**Hand-over after the customer visit: industrial quadcopter**

The customer fits survey sensors to aircraft and sells the complete system to surveying and inspection firms. They want an electric quadcopter as the carrier, 120 a year, measuring 1,200 mm between opposite motors.

What they need:
- It carries 3.4 kg. Their sensors bolt on from below with four M4 screws on 130 x 120 mm, hang up to 270 mm down and must clear the ground. They draw up to 3 A at 12 V.
- It hovers for 21 minutes with that load on the customer's own battery pack: 44.4 V, 16 Ah, 110 A peak, 100 x 195 x 76 mm, 2.9 kg, with a QS8 plug. Crews change packs in the field without tools, and the sensor stays on.
- Full thrust is at least 1.6 times the take-off weight, for gusts. Survey speed is up to 15 m/s.
- One person lifts it: 13 kg at most with the pack, without the sensor.
- It travels in a case of 850 x 850 x 600 mm inside. The propellers may come off for that. Otherwise packing down takes no tools and leaves no loose parts.
- Some users strap a device on top instead and feed it at pack voltage, up to 8 A.
- People working on the aircraft need a lock-out on it that kills the motors but leaves the electronics live. With the rotors turning, the same must be possible from a safe distance.
- It works outdoors, in light rain too.

Our shop machines and cuts metal and prints nylon. It doesn't cut or lay up carbon fibre, and 120 aircraft a year won't carry injection moulds.

**Design reasoning**

**What each rotor has to lift**

I start from a budget of 10.6 kg with the pack. Metal tubes and plates bring the estimated sum to about 11.3 kg, so I work with 14.7 kg at take-off, or 144 N. That is 36 N per rotor in hover. The gust reserve asks for 58 N each; I design for 65 N.

The pack holds 44.4 V x 16 Ah = 710 Wh. Hover at an estimated 1,550 W for 0.35 h takes 543 Wh, or 76% of it.

**Propellers as large as the spacing allows**

With 1,200 mm across, neighbouring rotors stand 848 mm apart. Propellers of 800 mm would leave less than 50 mm between discs. At 650 mm, ideal hover power rises by 750/650, to about 1,790 W, and 21 minutes would take 88% of the pack. I choose 750 mm two-blade carbon propellers, bought balanced.

Each rotor leans 3 degrees about its arm, alternately. In hover the sideways thrust gives 36 N x sin 3° x 0.6 m = 1.1 N m of yaw, on top of 1.33 N m of propeller torque.

**Arms that fold down on a low hinge**

With the arms spread, the motors take up 936 mm each way, too much for the case. Swung level along the body, a motor some 360 mm from its hinge would land on the next arm's root, since the hinges are only 344 mm apart. Folding upward would make thrust pull the joint open.

So the arms fold down 70 degrees, where a heel stops them before the motor meets the skid. The hinge lies 38 mm below the root's centre, so thrust closes the joint. At full thrust it makes 65 N x 0.361 m = 23.5 N m. Two stop screws 58 mm above the hinge take this with about 200 N each. The latch holds only the arm's weight.

A released arm shouldn't drop. Disc springs draw the fork onto two friction washers with 1,100 N: 2 x 0.35 x 1,100 N x 5.3 mm = 4.1 N m, against about 3.2 from the arm's weight.

**Stiff arms, and a resonance near hover**

The arm is a 30 x 2 mm tube in 7075. Bending alone lets the rotor rise 0.8 mm at full thrust. A 25 x 1 tube has less than a third of the section's stiffness and would give 2.5 mm. Each end is bonded over a hollow spigot and crossed by two bolts in hollow dowels, which keep the bolts from crushing the tube and the leads off the threads.

The arms' modes are estimated at 31 to 44 Hz, and hover at 2,370 rpm is 39.5 turns a second. The two overlap. Bells and propellers are balanced, but that alone isn't enough; a ground run must confirm that the modes lie clear once arms and deck are stiffer.

In forward flight a two-blade propeller also rocks its mount. Two tapered ribs lead this from the 5 mm motor platform into the collar.

**Slow motors without gears**

At 100 rpm/V a motor gives 0.095 N m per ampere. Hover needs 14 A, within the 16 A rating. The 25 A limit gives 2.4 N m, enough for 65 N at 3,180 rpm; no-load speed is 4,440 rpm. A geared motor would add wear and weight for torque that an 87 mm outrunner gives directly.

I buy stator, winding and magnet ring as a kit and make the base, bell and shaft. Two 6901 bearings carry the rotor. The lower one takes the thrust; the upper one slides on a wave washer.

**A flat body between two plates**

The roots pass the arm's moment into two 7075 plates 30 mm apart, 2.5 mm below and 1.5 mm above. A single plate would take it in bending; the pair takes it as push and pull. The thicker floor also carries landing gear and payload. Printed walls close the sides.

**Pack and sensor below, a second load on top**

A 76 mm pack inside the body would more than double its depth, and on the roof it would take the second load's place. It therefore lies in a tray between two 12 mm rails under the floor. The rails are 130 mm apart, so the sensor's posts screw through the tray straight into the rail clamps. The pack leaves to the rear, over a low lip, without touching the sensor.

Splayed legs on two skids, 520 mm apart, put the posts 309 mm above the ground. Channels on the roof take straps for the second load.

**Current, stops and leads**

Each speed controller is limited to 24 A at its input. Four make 96 A, the deck outlet adds 10 and the regulators about 2: 108 A from a pack that gives 110. Those 2 A may not cover the tolerance of the controllers' limits, so these have to be measured before release and set lower if they run over.

One bank of MOSFETs on the power board feeds all motors. A latching knob on the deck opens it for ground work; a switch on the transmitter opens it in flight. Both leave the electronics live.

MOSFETs can fail closed, so each stop also makes the flight controller end the speed controllers' signals. Turning the knob back could otherwise start the rotors beside the user; the signals stay off until the pilot arms the motors at the transmitter. If the radio link is lost, receiver and flight controller hold the switch's last setting, so nothing trips in flight. But that leaves no stop from a distance: the flight controller must then land and end the motors' signals by itself, which has to be set up and tested before release.

A shorted motor lead could draw far more than the pack's rated 110 A and burn. Each motor outlet therefore has a 40 A fuse on the power board, 16 A above the controller's limit. It costs no safety in flight, since a short stops that motor anyway.

Power and signal leads run inside the arms to controllers in the propeller wash. Over the hinge they lie in a stiff sleeve, which slides out about 47 mm as the arm folds, with slack waiting in the body.

**How 120 a year are made**

- Plates are laser-cut; the tray is cut and bent from 5052.
- Root blocks, sockets, mounts and clamps are milled from 6061, with inner corners rounded for the cutter.
- Motor bases and bells are turned from 7075, then milled.
- Tubes are sawn; a drilling jig sets the rotors' lean.
- Walls, skid tees, rail stops and mast bracket are printed in PA12, which needs no moulds. The rubber feet need only a simple compression mould.

**Assembly and service**

Floor fittings, root blocks and electronics go on first, then landing gear and arms, which are built aside with their motors. The roof follows, held 150 mm up while its leads are plugged in. Rails, tray and pack come next, and the propellers last. An arm comes off at its hinge bolt once its leads are unplugged under the roof.

**Check against the brief**

- 1,200 mm between motors: met, at the propeller seats.
- Sensor pattern and height: met, with 309 mm under the posts for 270.
- Supplies: met. The 12 V socket is rated at 4 A for the sensor's 3, and the deck outlet is fused at 10 A for a load of 8.
- Device on top: strap channels are provided; its size and weight have to be asked of the customer.
- 21 minutes: to be tested; 76% of the pack by estimate, with nothing drawn on deck and no weight added for stiffness.
- Thrust: to be tested; 4 x 65 N is 1.8 times the 14.7 kg at take-off, and less with stiffer arms and deck.
- 15 m/s: to be tested, above all the motor mounts' fatigue.
- 13 kg: to be weighed once arms and deck are stiffened; 11.3 kg by estimate without that.
- Case: met, about 730 x 730 x 527 mm folded with the propellers off, for 850 x 850 x 600 inside.
- Packing without tools or loose parts: met, propellers aside; a thumb opens each latch, and latches and arms stay on their pins.
- Pack change: met, with two straps and one plug.
- Lock-out and remote stop: provided, each through the MOSFETs and the controllers' signals; to be tested. The remote stop is still missing for a lost radio link.
- Light rain: to be tested. The roof's slots are closed, but the motors stay open for cooling.
- 120 a year without injection moulds or carbon work: met.

Weak spots: the resonance near hover; no flight after losing a motor; and a knob that lies inside the rotors, so it serves only on the ground. If the propellers stay on for folding, they must be turned across the arms, and only the motors' cogging holds them there. The floor plate around the leg sockets also needs a drop test.

**What could still drop it**

Losing one motor brings the aircraft down. A label beside the knob and the manual therefore forbid flying over people.

A hover clear of the arms' modes is missed, and that holds up the release. Balancing alone won't do, since a nicked blade undoes it. The model that follows lacks the stiffer arms and the stiffer deck that this needs. Lifting the lowest mode from 31 to 50 Hz, a quarter above hover, takes (50/31)^2 = 2.6 times the stiffness at the same mass; how tubes, hinges and plates share that has to be worked out. Their added weight has to be worked out and kept well below the 1.7 kg left under 13 kg: with all of it, at 16.4 kg, hover would take 76% x (16.4/14.7)^1.5 = 90% of the pack, and full thrust would be barely 1.6 times the weight.

design.py (build123d, millimetres) builds the pieces and their assembly, and ends with product, the parts list, where each made piece names the folder of its shop programs. Its other words: bodies: what moves as one, the first standing still; joins: how the copies of a body hold; joints: a tree, each at 0 in the pose drawn; stops: copies that meet at the end of a range; springs: their two ends; cables: drawn only; order: each copy with the way it comes from, and how far; show: about six seconds of the product at work; yearly: how many are made in a year; spec: the ratings, loads, sizes and flows of such a product; drives: what moves each axis; tools: tool points with their payload; balances: it walks, flies, swims or balances. Part 1 of 3:

FILE: design.py
"""Industrial quadcopter, 1200 mm between opposite motors, with 750 mm propellers and arms that fold down."""
import math

from build123d import *


# Deck: two plates with walls between them
DECK_Z, PLATE, GAP, ROOF_T = 407.5, 2.5, 30, 1.5
FLOOR_Z = DECK_Z + PLATE
ROOF_Z = FLOOR_Z + GAP
TOP_Z = ROOF_Z + ROOF_T
TOP_SIDE, TOP_NOSE, BOTTOM_SIDE, BOTTOM_NOSE = 160, 230, 153, 214
LOBE_R, LOBE_HALF, KINK_R = 217.5, 26, 20
WALL, WALL_INSET, WALL_PLAY, EYE_D = 2, 1.5, 0.2, 10
STANDOFF_D, SIDE_POST, END_POST = 6, (144, 65), (60, 197)
SLOT_L, SLOT_W, SLOT_YS = 50, 16, (-100, 60)
VENT_L, VENT_W, VENT_XS, VENT_YS = 36, 6, (-30, -15, 15, 30), (-165, 75)
CLEAR = {3: 3.4, 4: 4.5}
PITCH = {3: 0.5, 4: 0.7}
LEAD_IN, PRESS, SHAFT_PRESS, BOND, BEARING_BOND = 0.4, 0.02, 0.04, 0.08, 0.02

# Arms: x runs outward from the stop face
AZIMUTHS, HANDS, BLADE_ANGLES = (-45, 45, 135, 225), (-1, 1, -1, 1), (87, 100, 89, 102)
DIHEDRAL, CANT, FOLD = 4, 3, 70
ROOT_R, ROOT_L, ROOT_W, NOSE_L, BLEND_R = 236, 56, 44, 12, 6.5
ROOT_SCREWS = [(x, y) for x in (-26, -48) for y in (-17, 17)]
ROOT_POCKET_X, ROOT_POCKET_W, POCKET_ROOF, WINDOW_X, WINDOW_D, ROOT_TAP = -28, 24, 2, -37, 12, 10
HINGE, HINGE_D, LUG_R, KNUCKLE_R, HEEL_L, HEEL_T = (7, -38), 6, 8, 7, 16, 4.5
SOCKET_W, FLANGE_T, CATCH_H, CATCH_ARC = 31, 12, 28.5, 10
BUSH_D, BUSH_L, FRICTION_D, FRICTION_T = 8, 10, 14, 1
FORK_W, FORK_PLAY, FORK_X, FORK_Z, FORK_R = SOCKET_W + 2 * FRICTION_T, 0.08, -4, -18, 4.2  # the fork is milled wider by its play, which the hinge nut draws shut
SHOULDER_L, HINGE_THREAD, HINGE_THREAD_L, HINGE_WASHER, DISC_STACK = 50, 5, 9.5, (12, 6.4, 1.6), (12.5, 6.2, 4.5)  # ISO 7379, ISO 7089, DIN 2093 as fitted
PIN_PLAY, PIN_HEAD, PIN_END, CLIP_PLAY, CLIP = 0.03, 2, 3, 0.15, (3.2, 7, 0.6)  # DIN 6799: groove, outside, thickness
SET_GAP, SET_Y, SET_Z, SET_SCREW = 0.3, 10.5, 20, 10
WAY_D, MOUTH_D, ROOT_MOUTH, SOCKET_MOUTH, LINER_L, LOOM_D = 21, 23, 1, 2, 30, 9  # the cable way, the seats of its bushings, its liner and the sleeve of its leads
ARM_D, ARM_WALL, ARM_L, TUBE_GAP = 30, 2, 310, 0.5
SPIGOT_D, SPIGOT_OVER = ARM_D - 2 * ARM_WALL - 0.2, 10  # bonded into the tube
ROOT_BOLTS, TIP_BOLTS = ((21, 0), (58, 0)), ((12, 90), (47, 0))  # from the spigot's shoulder, and the bolt's angle from upright
DOWEL_D, DOWEL_BORE, DOWEL_SLACK = 6, 4.2, 6.2  # hollow dowels round the cross bolts
ROOT_SPIGOT, TIP_SPIGOT = ROOT_BOLTS[-1][0] + SPIGOT_OVER, TIP_BOLTS[-1][0] + SPIGOT_OVER
TUBE_X, SOCKET_L = FLANGE_T + TUBE_GAP, FLANGE_T + ROOT_SPIGOT

# Latch
PIVOT, PIVOT_D, PIVOT_L, EAR_Z, LATCH_W, LATCH_SLOT, SLOT_Z = (-6, 25), 4, 32, 31, 12, 12.4, 18
LATCH_OPEN, TAIL_L, TAIL_Z, HOOK_DEPTH, HOOK_PLAY, LATCH_TOP = 14, 36, 1.2, 3.5, 0.03, 10.5  # the stop screws set the hook's play
SPRING_X, SPRING_Z, SPRING_D, SPRING_WIRE, SPRING_L, SPRING_FREE, SPRING_SEAT = -22.5, 13, 6, 0.7, 16, 22, 6.5

# Motor mount: the origin is where the rotor axis meets the tube axis
COLLAR_X, COLLAR_L, COLLAR_W, MOUNT_TOP, MOUNT_H, PLATFORM_T, PLATFORM_W, PLATFORM_END = -46, 10, 32, 16, 31.5, 5, 56, 35
ROTOR_X = TUBE_X + ARM_L + TUBE_GAP - COLLAR_X
RIB_L, RIB_GAP = 10, 35  # two ribs under the platform
MOTOR_PCD, SINK_D, LEAD_X, LEAD_L, LEAD_W = 40, 9, -32, 14, 5
ESC_X, ESC_L, ESC_W, ESC_H, ESC_FIN, ESC_EAR = 6, 52, 36, 13, 6, 3.5
ESC_SCREWS = [(ESC_X + x, y) for x in (-20, 20) for y in (-23, 23)]
BULLET_X, BULLET_YS, BULLET_D, BULLET_L = -12, (-6, 0, 6), 4.5, 12  # 3.5 mm bullet plugs

# Motor: z runs up from the mount's face
BASE_D, BASE_FLANGE, SHOULDER_D, STATOR_Z, STATOR_H, STATOR_BORE, STATOR_D, TOWER_D = 76, 2.5, 57, 7, 14, 52, 79, 30
SLOTS, POLES, AIR_GAP, MAGNET_T = 36, 42, 0.5, 2
SPOKE_W, BASE_VENT, BASE_TAP = 8, (15.5, 23.5), 10
BEARING_BORE, BEARING_D, BEARING_W, LAND_D, SPACER_D, SPACER_L = 12, 24, 6, 20, 15, 7  # 6901
LOWER_Z, WAVE = 5, (23.6, 19, 1)  # the preload washer as fitted; free, it is 1.8 high
UPPER_Z = LOWER_Z + BEARING_W + SPACER_L
TOWER_Z = UPPER_Z + BEARING_W
BELL_Z = TOWER_Z + SPACER_L
MOTOR_D, RING_BORE, RING_Z, RING_H, SPIGOT_L, BELL_BORE, RIM_H = 87, 84, 5, 20, 3, 80, 2.5
BOSS_D, BOSS_Z, SEAT_Z, BELL_VENTS, BELL_VENT, BELL_RIB = 32, 35, 42, 6, (20, 38), 7
HEAD_D, HEAD_T, PILOT_D, PILOT_L, SHAFT_END, SHAFT_TAP, WASHER_T = 16, 2, 10, 5, 5.3, 10, 2

# Propeller, 750 across: radius, leading edge, trailing edge, thickness, share above the chord, pitch angle
HUB_D, HUB_T, HUB_DRAFT, PROP_PCD, EDGE_LAND, DISC_T, DISC_EDGE, PROP_HOLE = 36, 10, 3, 23, 1.2, 3, 0.8, 3.2
BLADE = [(8, 15, -15, 8.5, 0.5, 0), (20, 15, -15, 8.5, 0.5, 0), (34, 16, -23, 8, 0.55, 12), (52, 18, -37, 7, 0.65, 23), (78, 20, -45, 6.2, 0.75, 24), (120, 21, -47, 5.4, 0.8, 19),
         (180, 20, -44, 4.6, 0.8, 13), (250, 17, -34, 3.9, 0.8, 9.5), (310, 13, -22, 3.2, 0.8, 8), (350, 9.5, -15, 2.6, 0.8, 7), (366, 6, -12.5, 2.2, 0.8, 6.5), (375, -1, -10, 1.8, 0.8, 6.5)]
TIP_DROOP, BLADE_STATIONS, CHORD_SPOTS = 8, 41, (0, 0.04, 0.14, 0.3, 0.5, 0.74, 1)

# Landing gear
TRACK, SKID_Z, SKID_D, SKID_L, LEG_Y, LEG_D, LEG_L, GEAR_WALL, SPLAY = 520, 15, 20, 530, 100, 18, 398, 1, 20
LEG_X = TRACK / 2 - (DECK_Z - SKID_Z) * math.tan(math.radians(SPLAY))
LEG_TOP, CLAMP_PLAY = -8, 0.1
LEG_END = (DECK_Z - SKID_Z) / math.cos(math.radians(SPLAY)) + LEG_TOP - LEG_L
WEDGE_X, WEDGE_W, WEDGE_Z, BARREL_D, BARREL_END, PINCH_W, PINCH_AT = (-20, 17), 32, -12, 24, -44, 12, (-15, -36)
SLIT_W, SAW_D, SAW_AT, PINCH_SEAT, LEG_VENT, LEG_TAP = 1.5, 40, (-27, -34), 7.5, 12, 7
LEG_SCREWS = [(x, y) for x in (-12, 12) for y in (-11.5, 11.5)]
TEE_D, TEE_L, STUB_D, STUB_H, TEE_WEB, TEE_SCREW = 26, 46, 24, 42, 10, (16.5, 18)
FOOT_D, FOOT_L, FOOT_CAP, COLLAR_AT, FOOT_COLLAR, FOOT_GRIP = 25, 58, 5, 24, 24, 0.6

# Payload rails, battery tray
RAIL_X, RAIL_Z, RAIL_D, RAIL_L, HANGER_Y = 65, 382, 12, 480, 165
HANGER_D, HANGER_T, RING_D, RING_FLANGE, FOOT_W, STEM_TAP, STEM_SCREW = 22, 10, 16, 18, 18, 7, 5
RING_LIP, RAIL_COLLAR = 2, (22, 8)
BATTERY, PACK_Z, TRAY_Y, STRAP_W, STRAP_T, STRAP_YS = (100, 195, 76), 322, 22, 20, 1.2, (-30, 90)
TRAY_T, TRAY_BEND, PACK_PLAY, TRAY_ENDS, TRAY_EAR, PAD, PAD_T, PAD_R = 2, 2, 1, (24, 9), 20, (96, 180), 1, 6  # the ends are the front stop and the rear lip
CLAMP_YS, CLAMP_D, CLAMP_STEM, CLAMP_SCREW, CLAMP_SLIT, POST_L, POST_STUD = (-60, 60), 18, 10, 14.5, 2.5, 10, 10
TRAY_Z = PACK_Z - PAD_T - TRAY_T

# On the deck
TRACK_X, TRACK_YS, CHANNEL, CHANNEL_L, STOP_L, STOP_W, STOP_H = 92, (-86, 104), (25, 15, 2), 214, 24, 31, 19
STRAP_WAYS, STRAP_WAY = (-55, 55), (24, 3.5)
MAST_AT, MAST_D, MAST_L, PUCK_D, PUCK_H, BRACKET_T, BRACKET_H, BRACKET_SCREW = (-35, -75), 8, 63, 50, 18, 6, 30, 14
MAST_HOLE, MAST_BUSH = 10, 3
HOLSTER_AT, HOLSTER_Z, PLUG, KNOB_AT, KNOB_HOLE = (-17, -30), 14, (21, 10.5, 22), (-22, -128), 16.2  # XT90
GRIP_Z, FINGER_W, FINGER_SLIT, BEAD_R, BEAD_REACH = 10, 6, 1, 3, 0.3
LAMP_X, LAMP_HOLE = -40, 8.2
LABEL_AT, LABEL = (0, -165), (80, 20, 0.3)

# In the body
BOARD_Y, BOARD, BOARD_POST = 75, (120, 90, 1.6), 10
BOARD_SCREWS = [(x, y) for x in (-55, 55) for y in (-40, 40)]
OUTLET_YS, OUTLET_PITCH, DECK_OUTLET_X, PLUG_PITCH, PLUG_Z = (-6, 14), 7.2, 41, 10.9, 5
FUSE_X, FUSE = 32, (32, 10, 10)  # one beside each motor outlet
STOP_X, CUT_X, FEED_XS, SENSE_X = -45, -35.5, (-27, -34), 0
PILOT_Y, PILOT, PILOT_PLATE, DAMPER, DAMPER_HOLE = -40, (44, 80, 14), (74, 86), 10, 7
END_SOCKETS = [(x, b * PILOT[1] / 2) for b in (-1, 1) for x in (14, 0, -14)]
SIDE_SOCKETS = [(-PILOT[0] / 2, y) for y in (-30, -12, 4, 20)]
USB_SOCKET = (PILOT[0] / 2, -12)
DAMPERS = [(x, y) for x in (-30, 30) for y in (-36, 36)]
REGULATORS, REGULATOR, REGULATOR_SCREW = [(-72, -6), (-34, 160)], (24, 42, 12), 15
RADIO_AT, RECEIVER_AT, ANTENNAS, ANTENNA_HOLE = (-72, -56), (-134, 0), [(-134, -42), (-134, 42)], 6.2
INLET_AT, INLET, INLET_SCREW, PACK_PLUG = (-88, 148), (30, 17), 21, (27, 14, 30)  # QS8
MAIN_D, MAIN_PITCH, MAIN_PAD_Y, MAIN_HOLE = 6.5, 14, 37, 4.4
PORTS, PORT_D = [(-46, -128), (46, -128)], 12  # payload and service sockets
CORD_X, CORD_Z, CORD_D, CORD_PITCH = 17, 9, 5.5, 6.5

POSTS = [(a * x, b * y) for x, y in (SIDE_POST, END_POST) for a in (1, -1) for b in (1, -1)]
TRACK_POSTS = [(a * TRACK_X, y) for a in (1, -1) for y in TRACK_YS]
UP = (Align.CENTER, Align.CENTER, Align.MIN)
DOWN = (Align.CENTER, Align.CENTER, Align.MAX)


def turned(point, angle, about=(0, 0)):
    """A point of a plane, turned anticlockwise and then shifted."""
    c, s = math.cos(math.radians(angle)), math.sin(math.radians(angle))
    return about[0] + point[0] * c - point[1] * s, about[1] + point[0] * s + point[1] * c


def outline(corners, plane=Plane.XY):
    """A sketch from corners (u, v) or (u, v, radius)."""
    with BuildSketch() as sketch:
        with BuildLine():
            Polyline(*[c[:2] for c in corners], close=True)
        make_face()
        for c in corners:
            if len(c) > 2:
                fillet(sketch.vertices().sort_by_distance((*c[:2], 0))[0], c[2])
    return plane * sketch.sketch


def about_z(corners):
    """Revolves a half section (r, z) in the part that is being built."""
    revolve(outline(corners, Plane.XZ), Axis.Z)


def bore(at, along, d, depth, lead=0):
    """A round hole, with a lead-in chamfer at its mouth if something is pushed in."""
    with Locations(Plane(at, z_dir=along)):
        Cylinder(d / 2, depth, align=UP, mode=Mode.SUBTRACT)
        if lead:
            Cone(d / 2 + lead, d / 2 - lead, 2 * lead, align=UP, mode=Mode.SUBTRACT)


def tapped(at, along, d, depth, drilled=None):
    """A blind thread with its deeper core hole."""
    bore(at, along, d, depth)
    bore(at, along, d - PITCH[d], drilled or depth + 3 * PITCH[d])


def vents(radii, rib, count, corner, start=0):
    """Windows between two radii, parted by straight ribs."""
    with BuildSketch() as sketch:
        Circle(radii[1])
        Circle(radii[0], mode=Mode.SUBTRACT)
        with PolarLocations(radii[1] / 2, count, start):
            Rectangle(radii[1] + 2, rib, mode=Mode.SUBTRACT)
        fillet(sketch.vertices(), corner)
    return sketch.sketch


# ---------------------------------------------------------------- deck
def deck_outline(side, nose):
    outer, inner = turned((LOBE_R, -LOBE_HALF), 45), turned((LOBE_R, LOBE_HALF), 45)
    kink = (side, side - outer[0] + outer[1])
    with BuildSketch() as sketch:
        with BuildLine():
            for a in (1, -1):
                flank = [(a * x, a * b * y) for b, run in ((-1, (inner, outer, kink)), (1, (kink, outer, inner))) for x, y in run]
                Polyline(*flank)
                ThreePointArc(flank[-1], (0, a * nose), (-a * inner[0], a * inner[1]))
        make_face()
        fillet([v for v in sketch.vertices() if abs(abs(v.X) - side) < 0.01], KINK_R)
        fillet([v for v in sketch.vertices() if abs(abs(v.X) - outer[0]) < 0.01], 3)
    return sketch.sketch


def round_deck(points):
    """Points given beside one root block, for all four."""
    return [turned((ROOT_R + x, y), a) for a in AZIMUTHS for x, y in points]


LAMPS = round_deck([(LAMP_X, 0)])[1:3]
LEGS = [(a, b) for a in (1, -1) for b in (-1, 1)]
BRACKET_SCREWS = [turned((BRACKET_SCREW, 0), 60 + 120 * k, MAST_AT) for k in range(3)]
SOCKET_SCREWS = [(a * LEG_X + x, b * LEG_Y + y) for a, b in LEGS for x, y in LEG_SCREWS]
HANGER_SCREWS = [(a * RAIL_X + c * STEM_SCREW, b * HANGER_Y) for a, b in LEGS for c in (1, -1)]
POST_SCREWS = [(x, BOARD_Y + y) for x, y in BOARD_SCREWS]
DAMPER_SPOTS = [(x, PILOT_Y + y) for x, y in DAMPERS]
UNIT_SCREWS = [(x, y + c * REGULATOR_SCREW) for x, y in REGULATORS for c in (1, -1)] + [(INLET_AT[0], INLET_AT[1] + c * INLET_SCREW) for c in (1, -1)]
PAYLOAD_POSTS = [(a * RAIL_X, y) for a in (1, -1) for y in CLAMP_YS]


def make_top_plate():
    with BuildPart() as plate:
        extrude(deck_outline(TOP_SIDE, TOP_NOSE), ROOF_T, dir=(0, 0, 1))
        with BuildSketch():
            with Locations(*[(0, y) for y in SLOT_YS]):
                SlotOverall(SLOT_L, SLOT_W)
            with PolarLocations(ROOT_R + PIVOT[0] - TAIL_L - 2, 4, 45):  # notches, so that the plate lifts off past the latches
                RectangleRounded(TAIL_L, LATCH_W + 2, 2.5, align=(Align.MIN, Align.CENTER))
            with Locations(KNOB_AT):
                Circle(KNOB_HOLE / 2)
            with Locations(MAST_AT):
                Circle(MAST_HOLE / 2)
        extrude(amount=ROOF_T, mode=Mode.SUBTRACT)
        with Locations(*round_deck(ROOT_SCREWS)):
            Hole(CLEAR[4] / 2)
        with Locations(*POSTS, *TRACK_POSTS, *BRACKET_SCREWS):
            Hole(CLEAR[3] / 2)
    return plate.part


def make_bottom_plate():
    with BuildPart() as plate:
        extrude(deck_outline(BOTTOM_SIDE, BOTTOM_NOSE), PLATE, dir=(0, 0, 1))
        with BuildSketch():
            with Locations(*[(x, y) for x in VENT_XS for y in VENT_YS]):
                SlotOverall(VENT_L, VENT_W, rotation=90)
            with Locations(INLET_AT):
                RectangleRounded(INLET[1] + 1, INLET[0] + 1, 2.5)
        extrude(amount=PLATE, mode=Mode.SUBTRACT)
        with Locations(*round_deck(ROOT_SCREWS), *SOCKET_SCREWS):
            Hole(CLEAR[4] / 2)
        with Locations(*POSTS, *TRACK_POSTS, *HANGER_SCREWS, *POST_SCREWS, *UNIT_SCREWS):
            Hole(CLEAR[3] / 2)
        with Locations(*DAMPER_SPOTS):
            Hole(DAMPER_HOLE / 2)
        with Locations(*PORTS):
            Hole((PORT_D + WALL_PLAY) / 2)
        with Locations(*LAMPS):
            Hole(LAMP_HOLE / 2)
        with Locations(*ANTENNAS):
            Hole(ANTENNA_HOLE / 2)
    return plate.part


def side_band(side, z, start, end):
    """A strip along the flank between two insets, mitred to the root blocks."""
    mitre = (ROOT_W / 2 + 2 * WALL_PLAY) * math.sqrt(2)
    a, b = side - start, side - end
    return outline([(a, mitre - a), (a, a - mitre), (b, b - mitre), (b, mitre - b)], Plane.XY.offset(z))


def end_band(nose, z, start, end):
    """A strip along the bow between two insets, ending at the root blocks."""
    (ax, ay), (bx, by) = [turned((LOBE_R - inset, ROOT_W / 2 + 2 * WALL_PLAY), 45) for inset in (start, end)]
    with BuildSketch() as sketch:
        with BuildLine():
            ThreePointArc((ax, ay), (0, nose - start), (-ax, ay))
            Line((-ax, ay), (-bx, by))
            ThreePointArc((-bx, by), (0, nose - end), (bx, by))
            Line((bx, by), (ax, ay))
        make_face()
    return Plane.XY.offset(z) * sketch.sketch


def wall(band, bottom, top, posts, heading):
    """A wall that leans in toward the bottom plate, with two eyes that slip over standoffs."""
    height = GAP - WALL_PLAY
    with BuildPart() as part:
        with BuildSketch():
            with Locations(*posts):
                Circle(EYE_D / 2)
                Rectangle(20, WALL, heading, align=(Align.MIN, Align.CENTER))
        extrude(amount=height)
        loft([band(bottom, 0, WALL_INSET + WALL / 2, 30), band(top, height, WALL_INSET + WALL / 2, 30)], ruled=True, mode=Mode.INTERSECT)
        loft([band(bottom, 0, WALL_INSET, WALL_INSET + WALL), band(top, height, WALL_INSET, WALL_INSET + WALL)], ruled=True)
        with Locations(*posts):
            Hole(STANDOFF_D / 2 + WALL_PLAY)
    return part.part


def make_side_wall():
    return wall(side_band, BOTTOM_SIDE, TOP_SIDE, [(SIDE_POST[0], b * SIDE_POST[1]) for b in (1, -1)], 0)


def make_end_wall():
    return wall(end_band, BOTTOM_NOSE, TOP_NOSE, [(a * END_POST[0], END_POST[1]) for a in (1, -1)], 90)


# ---------------------------------------------------------------- arm root
CEILING_Z = HINGE[1] + KNUCKLE_R
ARM_HINGE, ARM_PIVOT = turned(HINGE, -DIHEDRAL), turned(PIVOT, -DIHEDRAL)


def root_profile():
    low, front = HINGE[1] - LUG_R, HINGE[0] + LUG_R
    return outline([(-ROOT_L, -GAP / 2), (-NOSE_L, -GAP / 2, BLEND_R), (-NOSE_L, low, 6), (front, low, LUG_R), (front, HINGE[1] + 5, LUG_R), (0, FORK_Z - 4, BLEND_R),
                    (0, EAR_Z, 4), (-NOSE_L, EAR_Z, 4), (-NOSE_L, GAP / 2, BLEND_R), (-ROOT_L, GAP / 2)], Plane.XZ)


def make_root_block():
    with BuildPart() as block:
        extrude(root_profile(), ROOT_W / 2, both=True)
        with BuildSketch(Plane.XY.offset(-GAP / 2)):  # pocket for the leads and the lamp's nut; its roof keeps out the rain
            with Locations((ROOT_POCKET_X, 0)):
                RectangleRounded(ROOT_L, ROOT_POCKET_W, BLEND_R, align=(Align.MAX, Align.CENTER))
        extrude(amount=GAP - POCKET_ROOF, mode=Mode.SUBTRACT)
        with BuildSketch(Plane.XY.offset(FORK_Z)):  # fork
            with Locations((FORK_X, 0)):
                RectangleRounded(ROOT_L, FORK_W, FORK_R, align=(Align.MIN, Align.CENTER))
        extrude(amount=-GAP, mode=Mode.SUBTRACT)
        with Locations((0, 0, CEILING_Z)):  # the heel stops against this ceiling
            Box(ROOT_L, FORK_W, GAP, align=DOWN, mode=Mode.SUBTRACT)
        with Locations((0, 0, SLOT_Z)):
            Box(ROOT_L, LATCH_SLOT, GAP, align=UP, mode=Mode.SUBTRACT)
            with Locations((0, PIVOT_L), (0, -PIVOT_L)):
                Box(ROOT_L, PIVOT_L, GAP, align=UP, mode=Mode.SUBTRACT)
        bore((SPRING_X, 0, SPRING_Z), (0, 0, 1), SPRING_SEAT, GAP)
        bore((0, 0, 0), (-1, 0, 0), WAY_D, ROOT_L)
        bore((0, 0, 0), (-1, 0, 0), MOUTH_D, ROOT_MOUTH)
        bore((HINGE[0], ROOT_W / 2, HINGE[1]), (0, -1, 0), HINGE_D, ROOT_W, LEAD_IN)
        bore((PIVOT[0], PIVOT_L / 2, PIVOT[1]), (0, -1, 0), PIVOT_D, PIVOT_L)
        bore((WINDOW_X, ROOT_W / 2, 0), (0, -1, 0), WINDOW_D, ROOT_W)
        for x, y in ROOT_SCREWS:
            for way in (1, -1):
                tapped((x, y, way * GAP / 2), (0, 0, -way), 4, ROOT_TAP, GAP / 2)
    return block.part


def cross_hole(x, angle, r):
    """Mouth and direction of a cross bolt's hole in a round of radius r about the x axis."""
    return (x, *turned((0, r), angle)), (0, *turned((0, -1), angle))


def spigot(shoulder, heading, length, bolts, wall_t):
    """The hollow spigot that is bonded into the arm tube, with the reamed holes of its dowels."""
    r, end = SPIGOT_D / 2, shoulder + heading * length
    half = [(shoulder, 0), (shoulder, r), (end - heading * LEAD_IN, r), (end, r - LEAD_IN), (end, 0)]
    revolve(outline(half[::-heading]), Axis.X)
    bore((end, 0, 0), (-heading, 0, 0), WAY_D, length + wall_t, LEAD_IN)
    for x, angle in bolts:
        bore(*cross_hole(shoulder + heading * x, angle, r), DOWEL_D, SPIGOT_D)


def catch_face(play, top):
    """The face on which the latch hooks, upward: an arc about the latch's pivot, so that the hook lifts off without drawing the arm in."""
    r, angle = FLANGE_T + play - ARM_PIVOT[0], math.radians(CATCH_ARC)
    x, z = FLANGE_T + play, ARM_PIVOT[1] + r * math.tan(angle / 2)
    return [(x, z, r), (x - (top - z) * math.tan(angle), top)]


def socket_profile():
    on_heel = lambda x, z: turned((x, z), FOLD - DIHEDRAL, ARM_HINGE)
    crook = turned((SET_GAP, HINGE[1] + KNUCKLE_R * math.tan(math.radians(90 - FOLD) / 2) + SET_GAP * math.tan(math.radians(FOLD))), -DIHEDRAL)
    back = CATCH_H * math.tan(math.radians(DIHEDRAL)) + SET_GAP
    return outline([(back, CATCH_H, 2), (*crook, 8.5), (*on_heel(-HEEL_L, KNUCKLE_R), 1), (*on_heel(-HEEL_L, KNUCKLE_R - HEEL_T), 2),
                    (FLANGE_T, ARM_HINGE[1] - 5.5, KNUCKLE_R), *catch_face(0, CATCH_H)], Plane.XZ)


def stop_screw_spots():
    """Where the stop screws' points meet the root block, and their direction."""
    (x, z), (u, w) = turned((0, SET_Z), -DIHEDRAL), turned((1, 0), -DIHEDRAL)
    return [(x, b * SET_Y, z) for b in (1, -1)], (u, 0, w)


def make_arm_socket():
    with BuildPart() as socket:
        extrude(socket_profile(), SOCKET_W / 2, both=True)
        spigot(FLANGE_T, 1, ROOT_SPIGOT, ROOT_BOLTS, FLANGE_T)
        bore((SOCKET_MOUTH, 0, 0), (-1, 0, 0), MOUTH_D, FLANGE_T)
        spots, way = stop_screw_spots()
        for spot in spots:
            bore(spot, way, 4, FLANGE_T)
        for b in (1, -1):
            bore((ARM_HINGE[0], b * SOCKET_W / 2, ARM_HINGE[1]), (0, -b, 0), BUSH_D, SOCKET_W / 2, LEAD_IN)
    return socket.part


def make_latch_pin():
    """A headed pin with a groove for its E-clip; z = 0 under the head."""
    r, head, (groove, _, clip_t), tip = (PIVOT_D - PIN_PLAY) / 2, 0.75 * PIVOT_D, CLIP, -PIVOT_L - PIN_END
    near, far = -PIVOT_L - CLIP_PLAY, -PIVOT_L - CLIP_PLAY - clip_t - 0.05
    with BuildPart() as part:
        about_z([(0, PIN_HEAD), (head, PIN_HEAD), (head, 0), (r, 0), (r, near), (groove / 2, near), (groove / 2, far), (r, far), (r, tip + LEAD_IN), (r - LEAD_IN, tip), (0, tip)])
    return part.part


def latch_profile():
    on_catch = lambda x, z, *radius: (*turned((x, z), DIHEDRAL, (-PIVOT[0], -PIVOT[1])), *radius)
    hook, crook = [on_catch(*corner) for corner in catch_face(HOOK_PLAY, CATCH_H + 2)]
    tip, heel = on_catch(FLANGE_T + HOOK_PLAY, CATCH_H - HOOK_DEPTH), SLOT_Z - PIVOT[1]
    return outline([(-TAIL_L, TAIL_Z), (-8, TAIL_Z, 2), *[turned((x, heel), -LATCH_OPEN) for x in (-5.5, -4)], (1, heel), (4, heel), (4, crook[1], 2), (*crook, 1.6), hook, tip, (tip[0] + 1, tip[1]),
                    (tip[0] + 8, LATCH_TOP - 4, 1), (tip[0] + 5, LATCH_TOP, 3), (-10, LATCH_TOP, 20), (-TAIL_L, TAIL_Z + 3.5, 1.5)], Plane.XZ)


def make_latch():
    with BuildPart() as latch:
        extrude(latch_profile(), LATCH_W / 2, both=True)
        bore((0, -LATCH_W / 2, 0), (0, 1, 0), PIVOT_D, LATCH_W)
        bore((SPRING_X - PIVOT[0], 0, SPRING_Z + SPRING_L - PIVOT[1]), (0, 0, -1), SPRING_SEAT, 5)
    return latch.part


def tube(d, wall_t, length):
    with BuildPart() as part:
        Cylinder(d / 2, length, align=UP)
        Hole(d / 2 - wall_t)
    return part.part


def washer(outside, inside, thick):
    return tube(outside, (outside - inside) / 2, thick)


def make_latch_spring():
    return tube(SPRING_D, SPRING_WIRE, SPRING_L)


def arm_holes(hand):
    """Place, angle and size of the tube's cross holes. At each end one is reamed and clocks the tube on its spigot; the tip's sets the rotor's cant."""
    sizes = (DOWEL_SLACK, DOWEL_D)
    return ([(x - TUBE_GAP, angle, d) for (x, angle), d in zip(ROOT_BOLTS, sizes)] +
            [(ARM_L + TUBE_GAP - x, angle + hand * CANT, d) for (x, angle), d in zip(TIP_BOLTS, sizes)])


def arm_tube(hand):
    with BuildPart() as part:
        with BuildSketch(Plane.YZ):
            Circle(ARM_D / 2)
            Circle(ARM_D / 2 - ARM_WALL, mode=Mode.SUBTRACT)
        extrude(amount=ARM_L)
        for x, angle, d in arm_holes(hand):
            bore(*cross_hole(x, angle, ARM_D / 2), d, ARM_D)
    return part.part


def make_arm_tube_cw():
    return arm_tube(-1)


def make_arm_tube_ccw():
    return arm_tube(1)


def make_cross_dowel():
    """Clocks the tube, keeps the bolt from crushing it, and keeps the leads off the bolt's thread."""
    r = (DOWEL_D - PIN_PLAY) / 2
    with BuildPart() as dowel:
        about_z([(DOWEL_BORE / 2, 0), (r, 0), (r, ARM_D - LEAD_IN), (r - LEAD_IN, ARM_D), (DOWEL_BORE / 2, ARM_D)])
    return dowel.part


# ---------------------------------------------------------------- arm tip
PLATFORM_Z = MOUNT_TOP - PLATFORM_T
NECK_X, RIB_H = COLLAR_X + COLLAR_L, MOUNT_H - PLATFORM_T
MOTOR_SCREWS = [turned((MOTOR_PCD / 2, 0), 45 + 90 * k) for k in range(4)]
PROP_SCREWS = [turned((PROP_PCD / 2, 0), 45 + 90 * k) for k in range(4)]


def platform_outline():
    half = [(COLLAR_X, COLLAR_W / 2), (COLLAR_X + COLLAR_L - 2, COLLAR_W / 2, BLEND_R), (COLLAR_X + 2 * COLLAR_L, PLATFORM_W / 2, 10), (PLATFORM_END, PLATFORM_W / 2, 8)]
    return outline([(x, -y, *r) for x, y, *r in half] + half[::-1])


def make_motor_mount():
    """Two tapered ribs lead the propeller's alternating moment from the platform into the collar."""
    low = PLATFORM_Z - RIB_H
    with BuildPart() as mount:
        extrude(Plane.XY.offset(MOUNT_TOP) * platform_outline(), MOUNT_H, dir=(0, 0, -1))
        underside = [(NECK_X, low), (NECK_X + RIB_L, PLATFORM_Z, BLEND_R), (PLATFORM_END, PLATFORM_Z), (PLATFORM_END, low)]
        extrude(outline(underside, Plane.XZ), PLATFORM_W / 2, both=True, mode=Mode.SUBTRACT)
        with BuildSketch(Plane.XY.offset(low)):  # room for the leads between the ribs
            with Locations((NECK_X, 0)):
                RectangleRounded(PLATFORM_END - NECK_X, RIB_GAP, BLEND_R, align=(Align.MIN, Align.CENTER))
        extrude(amount=RIB_H, mode=Mode.SUBTRACT)
        spigot(COLLAR_X, -1, TIP_SPIGOT, TIP_BOLTS, COLLAR_L)
        with BuildSketch(Plane.XY.offset(PLATFORM_Z)):  # way for the phase leads
            with Locations((LEAD_X, 0)):
                SlotOverall(LEAD_L, LEAD_W, rotation=90)
        extrude(amount=PLATFORM_T, mode=Mode.SUBTRACT)
        with Locations(*[Plane((x, y, PLATFORM_Z), z_dir=(0, 0, -1)) for x, y in MOTOR_SCREWS]):
            CounterSinkHole(CLEAR[4] / 2, SINK_D / 2, PLATFORM_T, 90)
        for x, y in ESC_SCREWS:
            bore((x, y, PLATFORM_Z), (0, 0, 1), 3, PLATFORM_T)
    return mount.part


def base_vents():
    return vents(BASE_VENT, SPOKE_W, 4, 3.2, 45)


BASE_SEAT, BEARING_SEAT, BASE_TOP = (STATOR_BORE - BOND) / 2, (BEARING_D + BEARING_BOND) / 2, STATOR_Z + STATOR_H
BASE_OUTSIDE = [(TOWER_D / 2, TOWER_Z), (TOWER_D / 2, BASE_TOP), (BASE_SEAT - LEAD_IN, BASE_TOP), (BASE_SEAT, BASE_TOP - LEAD_IN), (BASE_SEAT, STATOR_Z),
                (SHOULDER_D / 2, STATOR_Z), (SHOULDER_D / 2, BASE_FLANGE), (BASE_D / 2, BASE_FLANGE), (BASE_D / 2, 0)]
UPPER_SEAT = [(BEARING_SEAT + LEAD_IN, TOWER_Z), (BEARING_SEAT, TOWER_Z - LEAD_IN), (BEARING_SEAT, UPPER_Z - WAVE[2]), (LAND_D / 2, UPPER_Z - WAVE[2])]
LOWER_SEAT = [(BEARING_SEAT + LEAD_IN, 0), (BEARING_SEAT, LEAD_IN), (BEARING_SEAT, LOWER_Z + BEARING_W), (LAND_D / 2, LOWER_Z + BEARING_W)]


def make_motor_base():
    with BuildPart() as base:
        about_z([*BASE_OUTSIDE, *LOWER_SEAT, *UPPER_SEAT[::-1]])
        extrude(base_vents(), TOWER_Z, dir=(0, 0, 1), mode=Mode.SUBTRACT)
        with BuildSketch():
            with Locations((LEAD_X, 0)):
                SlotOverall(LEAD_L, LEAD_W, rotation=90)
        extrude(amount=BASE_FLANGE, mode=Mode.SUBTRACT)
        for x, y in MOTOR_SCREWS:
            tapped((x, y, 0), (0, 0, 1), 4, BASE_TAP)
    return base.part


RIM_Z, SPIGOT_R, SHAFT_SEAT = RING_Z + RING_H, (RING_BORE - BOND) / 2, (BEARING_BORE - SHAFT_PRESS) / 2
BELL_TOP = [(BOSS_D / 2, SEAT_Z), (BOSS_D / 2, BOSS_Z), (MOTOR_D / 2, RIM_Z + RIM_H)]
BELL_SPIGOT = [(SPIGOT_R - LEAD_IN, RIM_Z - SPIGOT_L), (SPIGOT_R, RIM_Z - SPIGOT_L + LEAD_IN), (SPIGOT_R, RIM_Z), (MOTOR_D / 2, RIM_Z)]
BELL_ROOM = [(BELL_BORE / 2, RIM_Z - SPIGOT_L), (BELL_BORE / 2, RIM_Z + 1), (BOSS_D / 2 - 1, BELL_Z), (SHAFT_SEAT, BELL_Z)]
BELL_POCKET = [(HEAD_D / 2 + 0.5, SEAT_Z), (HEAD_D / 2 + 0.5, SEAT_Z - HEAD_T), (SHAFT_SEAT + LEAD_IN, SEAT_Z - HEAD_T), (SHAFT_SEAT, SEAT_Z - HEAD_T - LEAD_IN)]


def bell_vents():
    return vents(BELL_VENT, BELL_RIB, BELL_VENTS, 3.5)


def make_motor_bell():
    with BuildPart() as bell:
        about_z([*BELL_SPIGOT, *BELL_TOP[::-1], *BELL_POCKET, *BELL_ROOM[::-1]])
        extrude(bell_vents(), SEAT_Z, dir=(0, 0, 1), mode=Mode.SUBTRACT)
        for x, y in PROP_SCREWS:
            bore((x, y, SEAT_Z), (0, 0, -1), 3, SEAT_Z - BELL_Z)
    return bell.part


PILOT_R, HEAD_Z = (PILOT_D - 0.05) / 2, SEAT_Z - HEAD_T
SHAFT_PILOT = [(PILOT_R - LEAD_IN, SEAT_Z + PILOT_L), (PILOT_R, SEAT_Z + PILOT_L - LEAD_IN), (PILOT_R, SEAT_Z - 0.1), (HEAD_D / 2, SEAT_Z - 0.1)]


def journal(stock=0):
    r = BEARING_BORE / 2
    return [(r - LEAD_IN, SHAFT_END), (r + stock, SHAFT_END + LEAD_IN + stock), (r + stock, HEAD_Z), (HEAD_D / 2, HEAD_Z)]


def make_motor_shaft():
    with BuildPart() as shaft:
        about_z([(0, SHAFT_END), *journal(), *SHAFT_PILOT[::-1], (0, SEAT_Z + PILOT_L)])
        tapped((0, 0, SHAFT_END), (0, 0, 1), 4, SHAFT_TAP)
    return shaft.part


def make_bearing_spacer():
    return tube(SPACER_D, (SPACER_D - BEARING_BORE - 0.1) / 2, SPACER_L)


def make_shaft_washer():
    return tube(SPACER_D, (SPACER_D - CLEAR[4]) / 2, WASHER_T)


def blade_rows():
    """Sections at even steps, on curves through the rows of BLADE that never overshoot them."""
    rates = [[(v - u) / (b[0] - a[0]) for u, v in zip(a, b)] for a, b in zip(BLADE, BLADE[1:])]
    slopes = [rates[0], *([2 * p * q / (p + q) if p * q > 0 else 0 for p, q in zip(a, b)] for a, b in zip(rates, rates[1:])), rates[-1]]
    rows = []
    for n in range(BLADE_STATIONS):
        r = BLADE[0][0] + (BLADE[-1][0] - BLADE[0][0]) * n / (BLADE_STATIONS - 1)
        k = max(i for i, row in enumerate(BLADE[:-1]) if row[0] <= r)
        h = BLADE[k + 1][0] - BLADE[k][0]
        t = (r - BLADE[k][0]) / h
        rows.append([(1 + 2 * t) * (1 - t) ** 2 * a + t * (1 - t) ** 2 * h * p + t * t * (3 - 2 * t) * b + t * t * (t - 1) * h * q
                     for a, b, p, q in zip(BLADE[k], BLADE[k + 1], slopes[k], slopes[k + 1])])
    return rows


def chord_point(row, y, lift=0):
    return row[0], y, y * math.tan(math.radians(row[5])) - TIP_DROOP * (row[0] / BLADE[-1][0]) ** 3 + lift


def blade_section(row):
    """A biconvex aerofoil with a narrow land at each edge."""
    _, lead, trail, thick, share, _ = row
    skin = lambda side, part: [chord_point(row, lead + (trail - lead) * u, side * (EDGE_LAND / 2 + (thick - EDGE_LAND) * part * 2.6 * math.sqrt(u) * (1 - u)))
                               for u in CHORD_SPOTS]
    upper, lower = skin(1, share), skin(-1, 1 - share)
    steps = [math.sqrt(u) + u for u in CHORD_SPOTS]
    return Face(Wire([Edge.make_spline(upper, parameters=steps), Edge.make_line(upper[-1], lower[-1]), Edge.make_spline(lower, parameters=steps), Edge.make_line(lower[0], upper[0])]))


def propeller(hand):
    with BuildPart() as part:
        blade = loft([blade_section(row) for row in blade_rows()])
        add(blade.rotate(Axis.Z, 180))
        foot = HUB_D / 2 - HUB_T / 2 * math.tan(math.radians(HUB_DRAFT))
        about_z([(0, -HUB_T / 2), (foot, -HUB_T / 2), (HUB_D / 2, 0), (foot, HUB_T / 2), (0, HUB_T / 2)])
        if hand < 0:
            mirror(about=Plane.XZ, mode=Mode.REPLACE)
        Hole(PILOT_D / 2, HUB_T)
        with Locations(*PROP_SCREWS):
            Hole(PROP_HOLE / 2, HUB_T)
    return part.part


def make_propeller_cw():
    return propeller(-1)


def make_propeller_ccw():
    return propeller(1)


def make_propeller_disc():
    with BuildPart() as disc:
        about_z([(PILOT_D / 2, 0), (BOSS_D / 2, 0), (BOSS_D / 2, DISC_T - DISC_EDGE), (BOSS_D / 2 - DISC_EDGE, DISC_T), (PILOT_D / 2, DISC_T)])
        with Locations(*PROP_SCREWS):
            Hole(CLEAR[3] / 2)
    return disc.part


# ---------------------------------------------------------------- landing gear
def barrel_outline():
    with BuildSketch() as sketch:
        Circle(BARREL_D / 2)
        Rectangle(-WEDGE_X[0] - 0.5, PINCH_W, align=(Align.MAX, Align.CENTER))
        fillet([v for v in sketch.vertices() if v.X > -BARREL_D / 2], 6.2)
    return sketch.sketch


def leg_screw_spots():
    """Where the leg socket's screws enter its slanted face, and their direction."""
    return [((u := turned((x, 0), -SPLAY))[0], y, u[1]) for x, y in LEG_SCREWS], ((v := turned((0, -1), -SPLAY))[0], 0, v[1])


def make_leg_socket():
    slope = math.tan(math.radians(SPLAY))
    with BuildPart() as socket:
        extrude(outline([(WEDGE_X[0], WEDGE_Z), (WEDGE_X[1], WEDGE_Z), *[(x, -x * slope) for x in WEDGE_X[::-1]]], Plane.XZ), WEDGE_W / 2, both=True)
        extrude(Plane.XY.offset(BARREL_END) * barrel_outline(), WEDGE_Z - BARREL_END, dir=(0, 0, 1))
        bore((0, 0, BARREL_END), (0, 0, 1), LEG_D + CLAMP_PLAY, LEG_TOP - BARREL_END, LEAD_IN)
        bore((0, 0, BARREL_END), (0, 0, 1), LEG_VENT, 60)
        with BuildSketch(Plane.XZ):  # sawn slit
            with Locations((SAW_AT[0], SAW_AT[1] - SAW_D / 2)):
                SlotCenterToCenter(SAW_D, SAW_D, rotation=90)
        extrude(amount=SLIT_W / 2, both=True, mode=Mode.SUBTRACT)
        bore((PINCH_AT[0], 0, PINCH_AT[1]), (0, 1, 0), CLEAR[4], PINCH_W / 2)
        bore((PINCH_AT[0], PINCH_W / 2, PINCH_AT[1]), (0, 1, 0), PINCH_SEAT, PINCH_W)
        bore((PINCH_AT[0], 0, PINCH_AT[1]), (0, -1, 0), 4, PINCH_W)
        spots, way = leg_screw_spots()
        for spot in spots:
            tapped(spot, way, 4, LEG_TAP + 3 * (spot[0] > 0))
    return socket.part


def make_leg():
    return tube(LEG_D, GEAR_WALL, LEG_L)


def make_skid():
    return tube(SKID_D, GEAR_WALL, SKID_L)


def make_skid_tee():
    y, z = TEE_SCREW
    with BuildPart() as tee:
        Cylinder(TEE_D / 2, TEE_L, rotation=(90, 0, 0))
        chamfer(tee.edges().filter_by(GeomType.CIRCLE), 1)
        Cylinder(STUB_D / 2, STUB_H, align=UP)
        extrude(outline([(-y - 5, 0), (y + 5, 0), (y + 5, z + 3, 5), (STUB_D / 2 - 2, STUB_H - 4), (2 - STUB_D / 2, STUB_H - 4), (-y - 5, z + 3, 5)], Plane.YZ), TEE_WEB / 2, both=True)
        bore((0, -TEE_L / 2, 0), (0, 1, 0), SKID_D + 2 * CLAMP_PLAY, TEE_L)
        bore((0, 0, LEG_END), (0, 0, 1), LEG_D + 2 * CLAMP_PLAY, STUB_H)
        bore((0, 0, 0), (0, 0, 1), LEG_D - 4 * GEAR_WALL, STUB_H)
        Box(SLIT_W, TEE_L, STUB_H, align=UP, mode=Mode.SUBTRACT)
        for b in (1, -1):
            bore((TEE_WEB / 2, b * y, z), (-1, 0, 0), CLEAR[3], TEE_WEB)
    return tee.part


FOOT_BORE, FOOT_CROWN = (SKID_D - FOOT_GRIP) / 2, COLLAR_AT + FOOT_COLLAR / 2 - 3
FOOT_OUTSIDE = [(0, -FOOT_CAP), (FOOT_D / 2 - 0.5, -FOOT_CAP, 3), (FOOT_D / 2, COLLAR_AT - 3), (SKID_Z - 0.2, COLLAR_AT, 2), (SKID_Z, FOOT_CROWN),
                (SKID_Z - 0.2, COLLAR_AT + FOOT_COLLAR - 6, 2), (FOOT_D / 2, COLLAR_AT + FOOT_COLLAR - 3), (FOOT_D / 2 - 0.3, FOOT_L - FOOT_CAP)]


def make_foot():
    with BuildPart() as foot:
        about_z([*FOOT_OUTSIDE, (FOOT_BORE + 0.6, FOOT_L - FOOT_CAP), (FOOT_BORE, FOOT_L - FOOT_CAP - 1), (FOOT_BORE, 0), (0, 0)])
    return foot.part


# ---------------------------------------------------------------- rails and tray
def hanger_profile():
    with BuildSketch() as sketch:
        Circle(HANGER_D / 2)
        Rectangle(FOOT_W, DECK_Z - RAIL_Z, align=(Align.CENTER, Align.MIN))
        fillet([v for v in sketch.vertices() if 0 < v.Y < HANGER_D / 2], 4.5)
    return sketch.sketch


def make_rail_hanger():
    with BuildPart() as hanger:
        extrude(Plane.XZ * hanger_profile(), HANGER_T / 2, both=True)
        bore((0, -HANGER_T / 2, 0), (0, 1, 0), RING_D, HANGER_T)
        for c in (1, -1):
            tapped((c * STEM_SCREW, 0, DECK_Z - RAIL_Z), (0, 0, -1), 3, STEM_TAP)
    return hanger.part


def make_payload_rail():
    return tube(RAIL_D, GEAR_WALL, RAIL_L)


CLAMP_FOOT, CLAMP_JAW = TRAY_Z + TRAY_T - RAIL_Z, 6


def clamp_profile():
    r, stem, tip = CLAMP_D / 2, CLAMP_STEM / 2, CLAMP_SCREW + 4.5
    return outline([(-stem, CLAMP_FOOT), (stem, CLAMP_FOOT), (stem, -2 * r, 8), (r, -r - 1, 4), (r, -CLAMP_JAW, 2.2), (tip, -CLAMP_JAW, 1), (tip, CLAMP_JAW, 1), (r, CLAMP_JAW, 4.5), (r - 4, r, 4.5),
                    (-r, r, 8), (-r, -r + 1, 8), (-stem, -2 * r, 8)], Plane.XZ)


def make_tray_clamp():
    with BuildPart() as clamp:
        extrude(clamp_profile(), HANGER_T / 2, both=True)
        bore((0, -HANGER_T / 2, 0), (0, 1, 0), RAIL_D + CLAMP_PLAY, HANGER_T)
        Box(2 * CLAMP_SCREW, HANGER_T, CLAMP_SLIT, align=(Align.MIN, Align.CENTER, Align.CENTER), mode=Mode.SUBTRACT)
        bore((CLAMP_SCREW, 0, 0), (0, 0, -1), CLEAR[3], CLAMP_JAW)
        bore((CLAMP_SCREW, 0, 0), (0, 0, 1), 3, CLAMP_JAW)
        tapped((0, 0, CLAMP_FOOT), (0, 0, 1), 4, POST_STUD)
    return clamp.part


TRAY_HALF = BATTERY[1] / 2 + PACK_PLAY - TRAY_BEND  # from the middle of the pack to the start of each bend


def tray_plan(front=0, rear=0):
    """The tray's floor with its four ears, and so much more strip before and behind it."""
    with BuildSketch() as plan:
        with Locations((0, TRAY_Y + (rear - front) / 2)):
            Rectangle(BATTERY[0], 2 * TRAY_HALF + front + rear)
        with Locations(*[(0, y) for y in CLAMP_YS]):
            Rectangle(2 * RAIL_X + TRAY_EAR, TRAY_EAR)
        fillet([v for v in plan.vertices() if abs(v.Y) < CLAMP_YS[1] + TRAY_EAR / 2 + 1], 4)
        with Locations((0, TRAY_Y)):
            with GridLocations(0, 58, 1, 3):
                RectangleRounded(70, 42, 8, mode=Mode.SUBTRACT)
        with Locations(*PAYLOAD_POSTS):
            Circle(CLEAR[4] / 2, mode=Mode.SUBTRACT)
    return plan.sketch


def make_battery_tray():
    """The pack slides in from behind over the lip, meets the front stop and drops between the two."""
    outer = TRAY_BEND + TRAY_T
    with BuildPart() as tray:
        extrude(tray_plan(), TRAY_T, dir=(0, 0, 1))
        for b, high in zip((-1, 1), TRAY_ENDS):
            with BuildSketch(Plane.YZ):
                with Locations((TRAY_Y + b * TRAY_HALF, outer)):
                    Circle(outer)
                    Circle(TRAY_BEND, mode=Mode.SUBTRACT)
                    Rectangle(outer, outer, align=(Align.MIN if b > 0 else Align.MAX, Align.MAX), mode=Mode.INTERSECT)
                with Locations((TRAY_Y + b * (TRAY_HALF + TRAY_BEND + TRAY_T / 2), outer)):
                    Rectangle(TRAY_T, high - outer, align=(Align.CENTER, Align.MIN))
            extrude(amount=BATTERY[0] / 2, both=True)
    return tray.part


def make_battery_pad():
    with BuildPart() as pad:
        with BuildSketch():
            RectangleRounded(*PAD, PAD_R)
        extrude(amount=PAD_T)
    return pad.part


# ---------------------------------------------------------------- on the deck
TRACK_HALF = (TRACK_YS[1] - TRACK_YS[0]) / 2


def make_deck_rail():
    w, h, t = CHANNEL
    with BuildPart() as rail:
        Box(w, CHANNEL_L, h, align=UP)
        with Locations((0, 0, t)):
            Box(w - 2 * t, CHANNEL_L, h, align=UP, mode=Mode.SUBTRACT)
        with Locations(*[(0, y, 0) for y in STRAP_WAYS]):  # a load's straps pass under the rail
            Box(w, *STRAP_WAY, align=UP, mode=Mode.SUBTRACT)
        with Locations((0, TRACK_HALF), (0, -TRACK_HALF)):
            Hole(CLEAR[3] / 2)
    return rail.part


def make_rail_stop():
    """Caps the channel's end; +y is outward, z = 0 the deck."""
    w, h, t = CHANNEL
    end = CHANNEL_L / 2 - TRACK_HALF
    with BuildPart() as stop:
        with Locations((0, end + 4 - STOP_L / 2, 0)):
            Box(STOP_W, STOP_L, STOP_H, align=UP)
        fillet(stop.edges().filter_by(Axis.Z) + stop.faces().sort_by(Axis.Z)[-1].edges(), 2)
        with Locations((0, end + WALL_PLAY, 0)):
            Box(w + 2 * WALL_PLAY, 2 * STOP_L, h + WALL_PLAY, align=(Align.CENTER, Align.MAX, Align.MIN), mode=Mode.SUBTRACT)
        with Locations((0, 0, t)):
            Cylinder(6, h, align=UP)
        with Locations(*[(x, end + 4, 0) for x in (-7, 0, 7)]):  # grip grooves
            Box(3, 3, STOP_H, align=UP, mode=Mode.SUBTRACT)
        bore((0, 0, t + 2), (0, 0, 1), 6.5, STOP_H)
        Hole(CLEAR[3] / 2)
    return stop.part


def make_mast():
    return tube(MAST_D, GEAR_WALL, MAST_L)

def make_mast_bracket():
    """Foot of the mast, with a holster for the deck lead's plug."""
    with BuildPart() as bracket:
        with BuildSketch() as foot:
            RegularPolygon(BRACKET_SCREW + 12, 3, rotation=60)
            fillet(foot.vertices(), 6)
        extrude(amount=BRACKET_T)
        Cylinder(MAST_D / 2 + 4, BRACKET_H, align=UP)
        Cylinder(MAST_HOLE / 2 - WALL_PLAY, MAST_BUSH, align=DOWN)  # centres the foot, and keeps the receiver's lead off the plate's edge
        with BuildSketch():
            SlotCenterPoint((HOLSTER_AT[0] / 2, HOLSTER_AT[1] / 2), HOLSTER_AT, 6)
        extrude(amount=HOLSTER_Z + 8)
        with BuildSketch(Plane.XY.offset(HOLSTER_Z - 2)):
            with Locations(HOLSTER_AT):
                RectangleRounded(PLUG[1] + 4, PLUG[0] + 4, 4)
        extrude(amount=14)
        with BuildSketch(Plane.XY.offset(HOLSTER_Z)):
            with Locations(HOLSTER_AT):
                RectangleRounded(PLUG[1] + WALL_PLAY, PLUG[0] + WALL_PLAY, 2)
        extrude(amount=14, mode=Mode.SUBTRACT)
        with Locations(*[(HOLSTER_AT[0], HOLSTER_AT[1] + b * (FINGER_W + FINGER_SLIT) / 2, HOLSTER_Z) for b in (1, -1)]):  # slits free a finger in each wall
            Box(PLUG[1] + 4, FINGER_SLIT, 14, align=UP, mode=Mode.SUBTRACT)
        with BuildSketch(Plane.XZ.offset(-HOLSTER_AT[1])):  # shallow beads that snap into the plug's grooves
            with Locations((HOLSTER_AT[0], HOLSTER_Z + GRIP_Z)):
                with GridLocations(PLUG[1] + 2 * (BEAD_R - BEAD_REACH), 0, 2, 1):
                    Circle(BEAD_R)
                Rectangle(PLUG[1] + WALL_PLAY + 0.2, 2 * BEAD_R, mode=Mode.INTERSECT)
        extrude(amount=FINGER_W / 2, both=True)
        bore((0, 0, BRACKET_T), (0, 0, 1), MAST_D + WALL_PLAY, BRACKET_H)
        Hole(MAST_D / 2 - GEAR_WALL)
        with PolarLocations(BRACKET_SCREW, 3, 60):
            Hole(CLEAR[3] / 2)
    return bracket.part


def make_controller_plate():
    with BuildPart() as plate:
        with BuildSketch():
            RectangleRounded(*PILOT_PLATE, 6)
            with Locations((0, 18), (0, -18)):
                RectangleRounded(26, 22, 5, mode=Mode.SUBTRACT)
        extrude(amount=PLATE)
        with Locations(*DAMPERS):
            Hole(DAMPER_HOLE / 2)
    return plate.part


def make_power_board():
    with BuildPart() as board:
        with BuildSketch():
            RectangleRounded(*BOARD[:2], 3)
        extrude(amount=BOARD[2])
        with Locations(*BOARD_SCREWS):
            Hole(3.2 / 2)
        with Locations(*[(a * MAIN_PITCH / 2, MAIN_PAD_Y) for a in (1, -1)]):  # the pack's leads are soldered into these
            Hole(MAIN_HOLE / 2)
    return board.part


# ---------------------------------------------------------------- bought parts
def make_screw(kind, d, length):
    """ISO 4762 cap, ISO 7380 button or ISO 10642 countersunk screw."""
    r, key = d / 2, {3: 2, 4: 2.5}[d] + 0.5 * (kind == "cap")
    head, high = {"cap": ({3: 2.75, 4: 3.5}[d], d), "button": (0.95 * d, 0.55 * d), "sunk": (1.12 * d, 0)}[kind]
    crown = {"cap": [(head, 0), (head, 0.9 * d), (0.9 * head, d)], "button": [(head, 0), (head, 0.2 * high), (0.7 * head, 0.8 * high, d / 2), (0.4 * head, high)], "sunk": [(head, 0)]}[kind]
    with BuildPart() as screw:
        about_z([(0, -length), (0.77 * r, -length), (r, 0.12 * d - length), (r, r - head if kind == "sunk" else 0), *crown, (0, high)])
        with BuildSketch(Plane.XY.offset(high)):
            RegularPolygon(key / 2, 6, major_radius=False)
        extrude(amount=-0.35 * d, mode=Mode.SUBTRACT)
    return screw.part


def make_nut(d, flats, high, collar=0):
    with BuildPart() as nut:
        with BuildSketch():
            RegularPolygon(flats / 2, 6, major_radius=False)
        extrude(amount=high)
        if collar:
            Cylinder(0.47 * flats, collar, align=UP)
        Hole(d / 2)
    return nut.part


def make_turned(corners):
    with BuildPart() as part:
        about_z(corners)
    return part.part


def make_hinge_bolt():
    """ISO 7379 shoulder screw; z = 0 under the head."""
    r, core, end = (HINGE_D - PIN_PLAY) / 2, HINGE_THREAD / 2, -SHOULDER_L - HINGE_THREAD_L
    with BuildPart() as bolt:
        about_z([(0, end), (core - 0.5, end), (core, end + 0.5), (core, -SHOULDER_L), (r, -SHOULDER_L), (r, 0), (5, 0), (5, 4), (4.5, 4.5), (0, 4.5)])
        with BuildSketch(Plane.XY.offset(4.5)):
            RegularPolygon(1.5, 6, major_radius=False)
        extrude(amount=-2.5, mode=Mode.SUBTRACT)
    return bolt.part


def make_payload_post():
    with BuildPart() as post:
        with BuildSketch():
            RegularPolygon(3.5, 6, major_radius=False)
        extrude(amount=-POST_L)
        Cylinder(2, POST_STUD, align=UP)
        bore((0, 0, -POST_L), (0, 0, 1), 4, POST_L - 2)
    return post.part


def make_rail_collar():
    with BuildPart() as collar:
        add(washer(RAIL_COLLAR[0], RAIL_D, RAIL_COLLAR[1]))
        Box(1, RAIL_COLLAR[0], RAIL_COLLAR[1], align=(Align.CENTER, Align.MIN, Align.MIN), mode=Mode.SUBTRACT)
    return collar.part


def make_clip():
    d, (groove, outside, thick) = PIVOT_D, CLIP
    with BuildPart() as clip:
        with BuildSketch():
            Circle(outside / 2)
            Circle(groove / 2, mode=Mode.SUBTRACT)
            Polygon((0, -0.41 * groove), (d, -d / 2), (d, d / 2), (0, 0.41 * groove), align=None, mode=Mode.SUBTRACT)
        extrude(amount=thick)
    return clip.part


def make_set_screw():
    """ISO 4026 M4, with a flat point."""
    with BuildPart() as screw:
        about_z([(0, -SET_SCREW), (1.55, -SET_SCREW), (2, 0.45 - SET_SCREW), (2, 0), (0, 0)])
        with BuildSketch():
            RegularPolygon(1, 6, major_radius=False)
        extrude(amount=-2.5, mode=Mode.SUBTRACT)
    return screw.part


TOOTH_W, COIL_W, COIL_R, COIL_OVER = 2.4, 4.8, (30, 37.5), 2.5


def make_stator_core():
    with BuildPart() as core:
        with BuildSketch(Plane.XY.offset(STATOR_Z)):
            Circle(STATOR_D / 2)
            Circle(STATOR_D / 2 - 1.3, mode=Mode.SUBTRACT)
            with PolarLocations(STATOR_D / 2, SLOTS, 180 / SLOTS):
                Rectangle(4, 1.6, mode=Mode.SUBTRACT)
            with PolarLocations(STATOR_D / 2 - 6, SLOTS):
                Rectangle(11, TOOTH_W)
            Circle(COIL_R[0] - 1)
            Circle(STATOR_BORE / 2, mode=Mode.SUBTRACT)
        extrude(amount=STATOR_H)
    return core.part


def make_stator_winding():
    middle, long = sum(COIL_R) / 2, COIL_R[1] - COIL_R[0]
    with BuildPart() as coil:
        with BuildSketch(Plane.YZ.offset(COIL_R[0])):
            with Locations((0, STATOR_Z + STATOR_H / 2)):
                RectangleRounded(COIL_W, STATOR_H + 2 * COIL_OVER, 1.5)
                Rectangle(TOOTH_W, STATOR_H, mode=Mode.SUBTRACT)
        extrude(amount=long)
    with BuildPart() as winding:
        low = STATOR_Z - COIL_OVER
        about_z([(middle - 3, low - 0.8), (middle, low - 0.8), (middle, low + 0.5), (middle - 3, low + 0.5)])  # links between the coils
        with PolarLocations(0, SLOTS):
            add(coil.part)
    return winding.part


def make_magnet_ring():
    inside = STATOR_D / 2 + AIR_GAP
    with BuildPart() as ring:
        about_z([(RING_BORE / 2, RING_Z), (MOTOR_D / 2, RING_Z), (MOTOR_D / 2, RIM_Z), (RING_BORE / 2, RIM_Z)])
        with BuildSketch(Plane.XY.offset(STATOR_Z)):
            with PolarLocations(inside, POLES):
                Rectangle(MAGNET_T + 0.2, 4.8, align=(Align.MIN, Align.CENTER))
        extrude(amount=STATOR_H)
    return ring.part


def make_speed_controller():
    """z = 0 lies on the platform's underside; the fins hang in the propeller wash."""
    with BuildPart() as esc:
        with BuildSketch():
            with Locations((ESC_X, 0)):
                RectangleRounded(ESC_L, ESC_W, 3)
        extrude(amount=-ESC_H)
        with BuildSketch():
            with Locations(*[(x, 0) for x, _ in ESC_SCREWS[::2]]):
                SlotCenterToCenter(2 * ESC_SCREWS[1][1], 8, rotation=90)
        extrude(amount=-ESC_EAR)
        with Locations(*[(BULLET_X, y, -ESC_H) for y in BULLET_YS]):  # the phase leads' plugs in their sockets
            Cylinder(BULLET_D / 2, BULLET_L, align=DOWN)
        with Locations((ESC_X + 7, 0, -ESC_H)):
            with GridLocations(0, 4.5, 1, 7):
                Box(ESC_L - 20, 1.5, ESC_FIN, align=DOWN)
        with Locations(*ESC_SCREWS):
            Hole(CLEAR[3] / 2)
    return esc.part
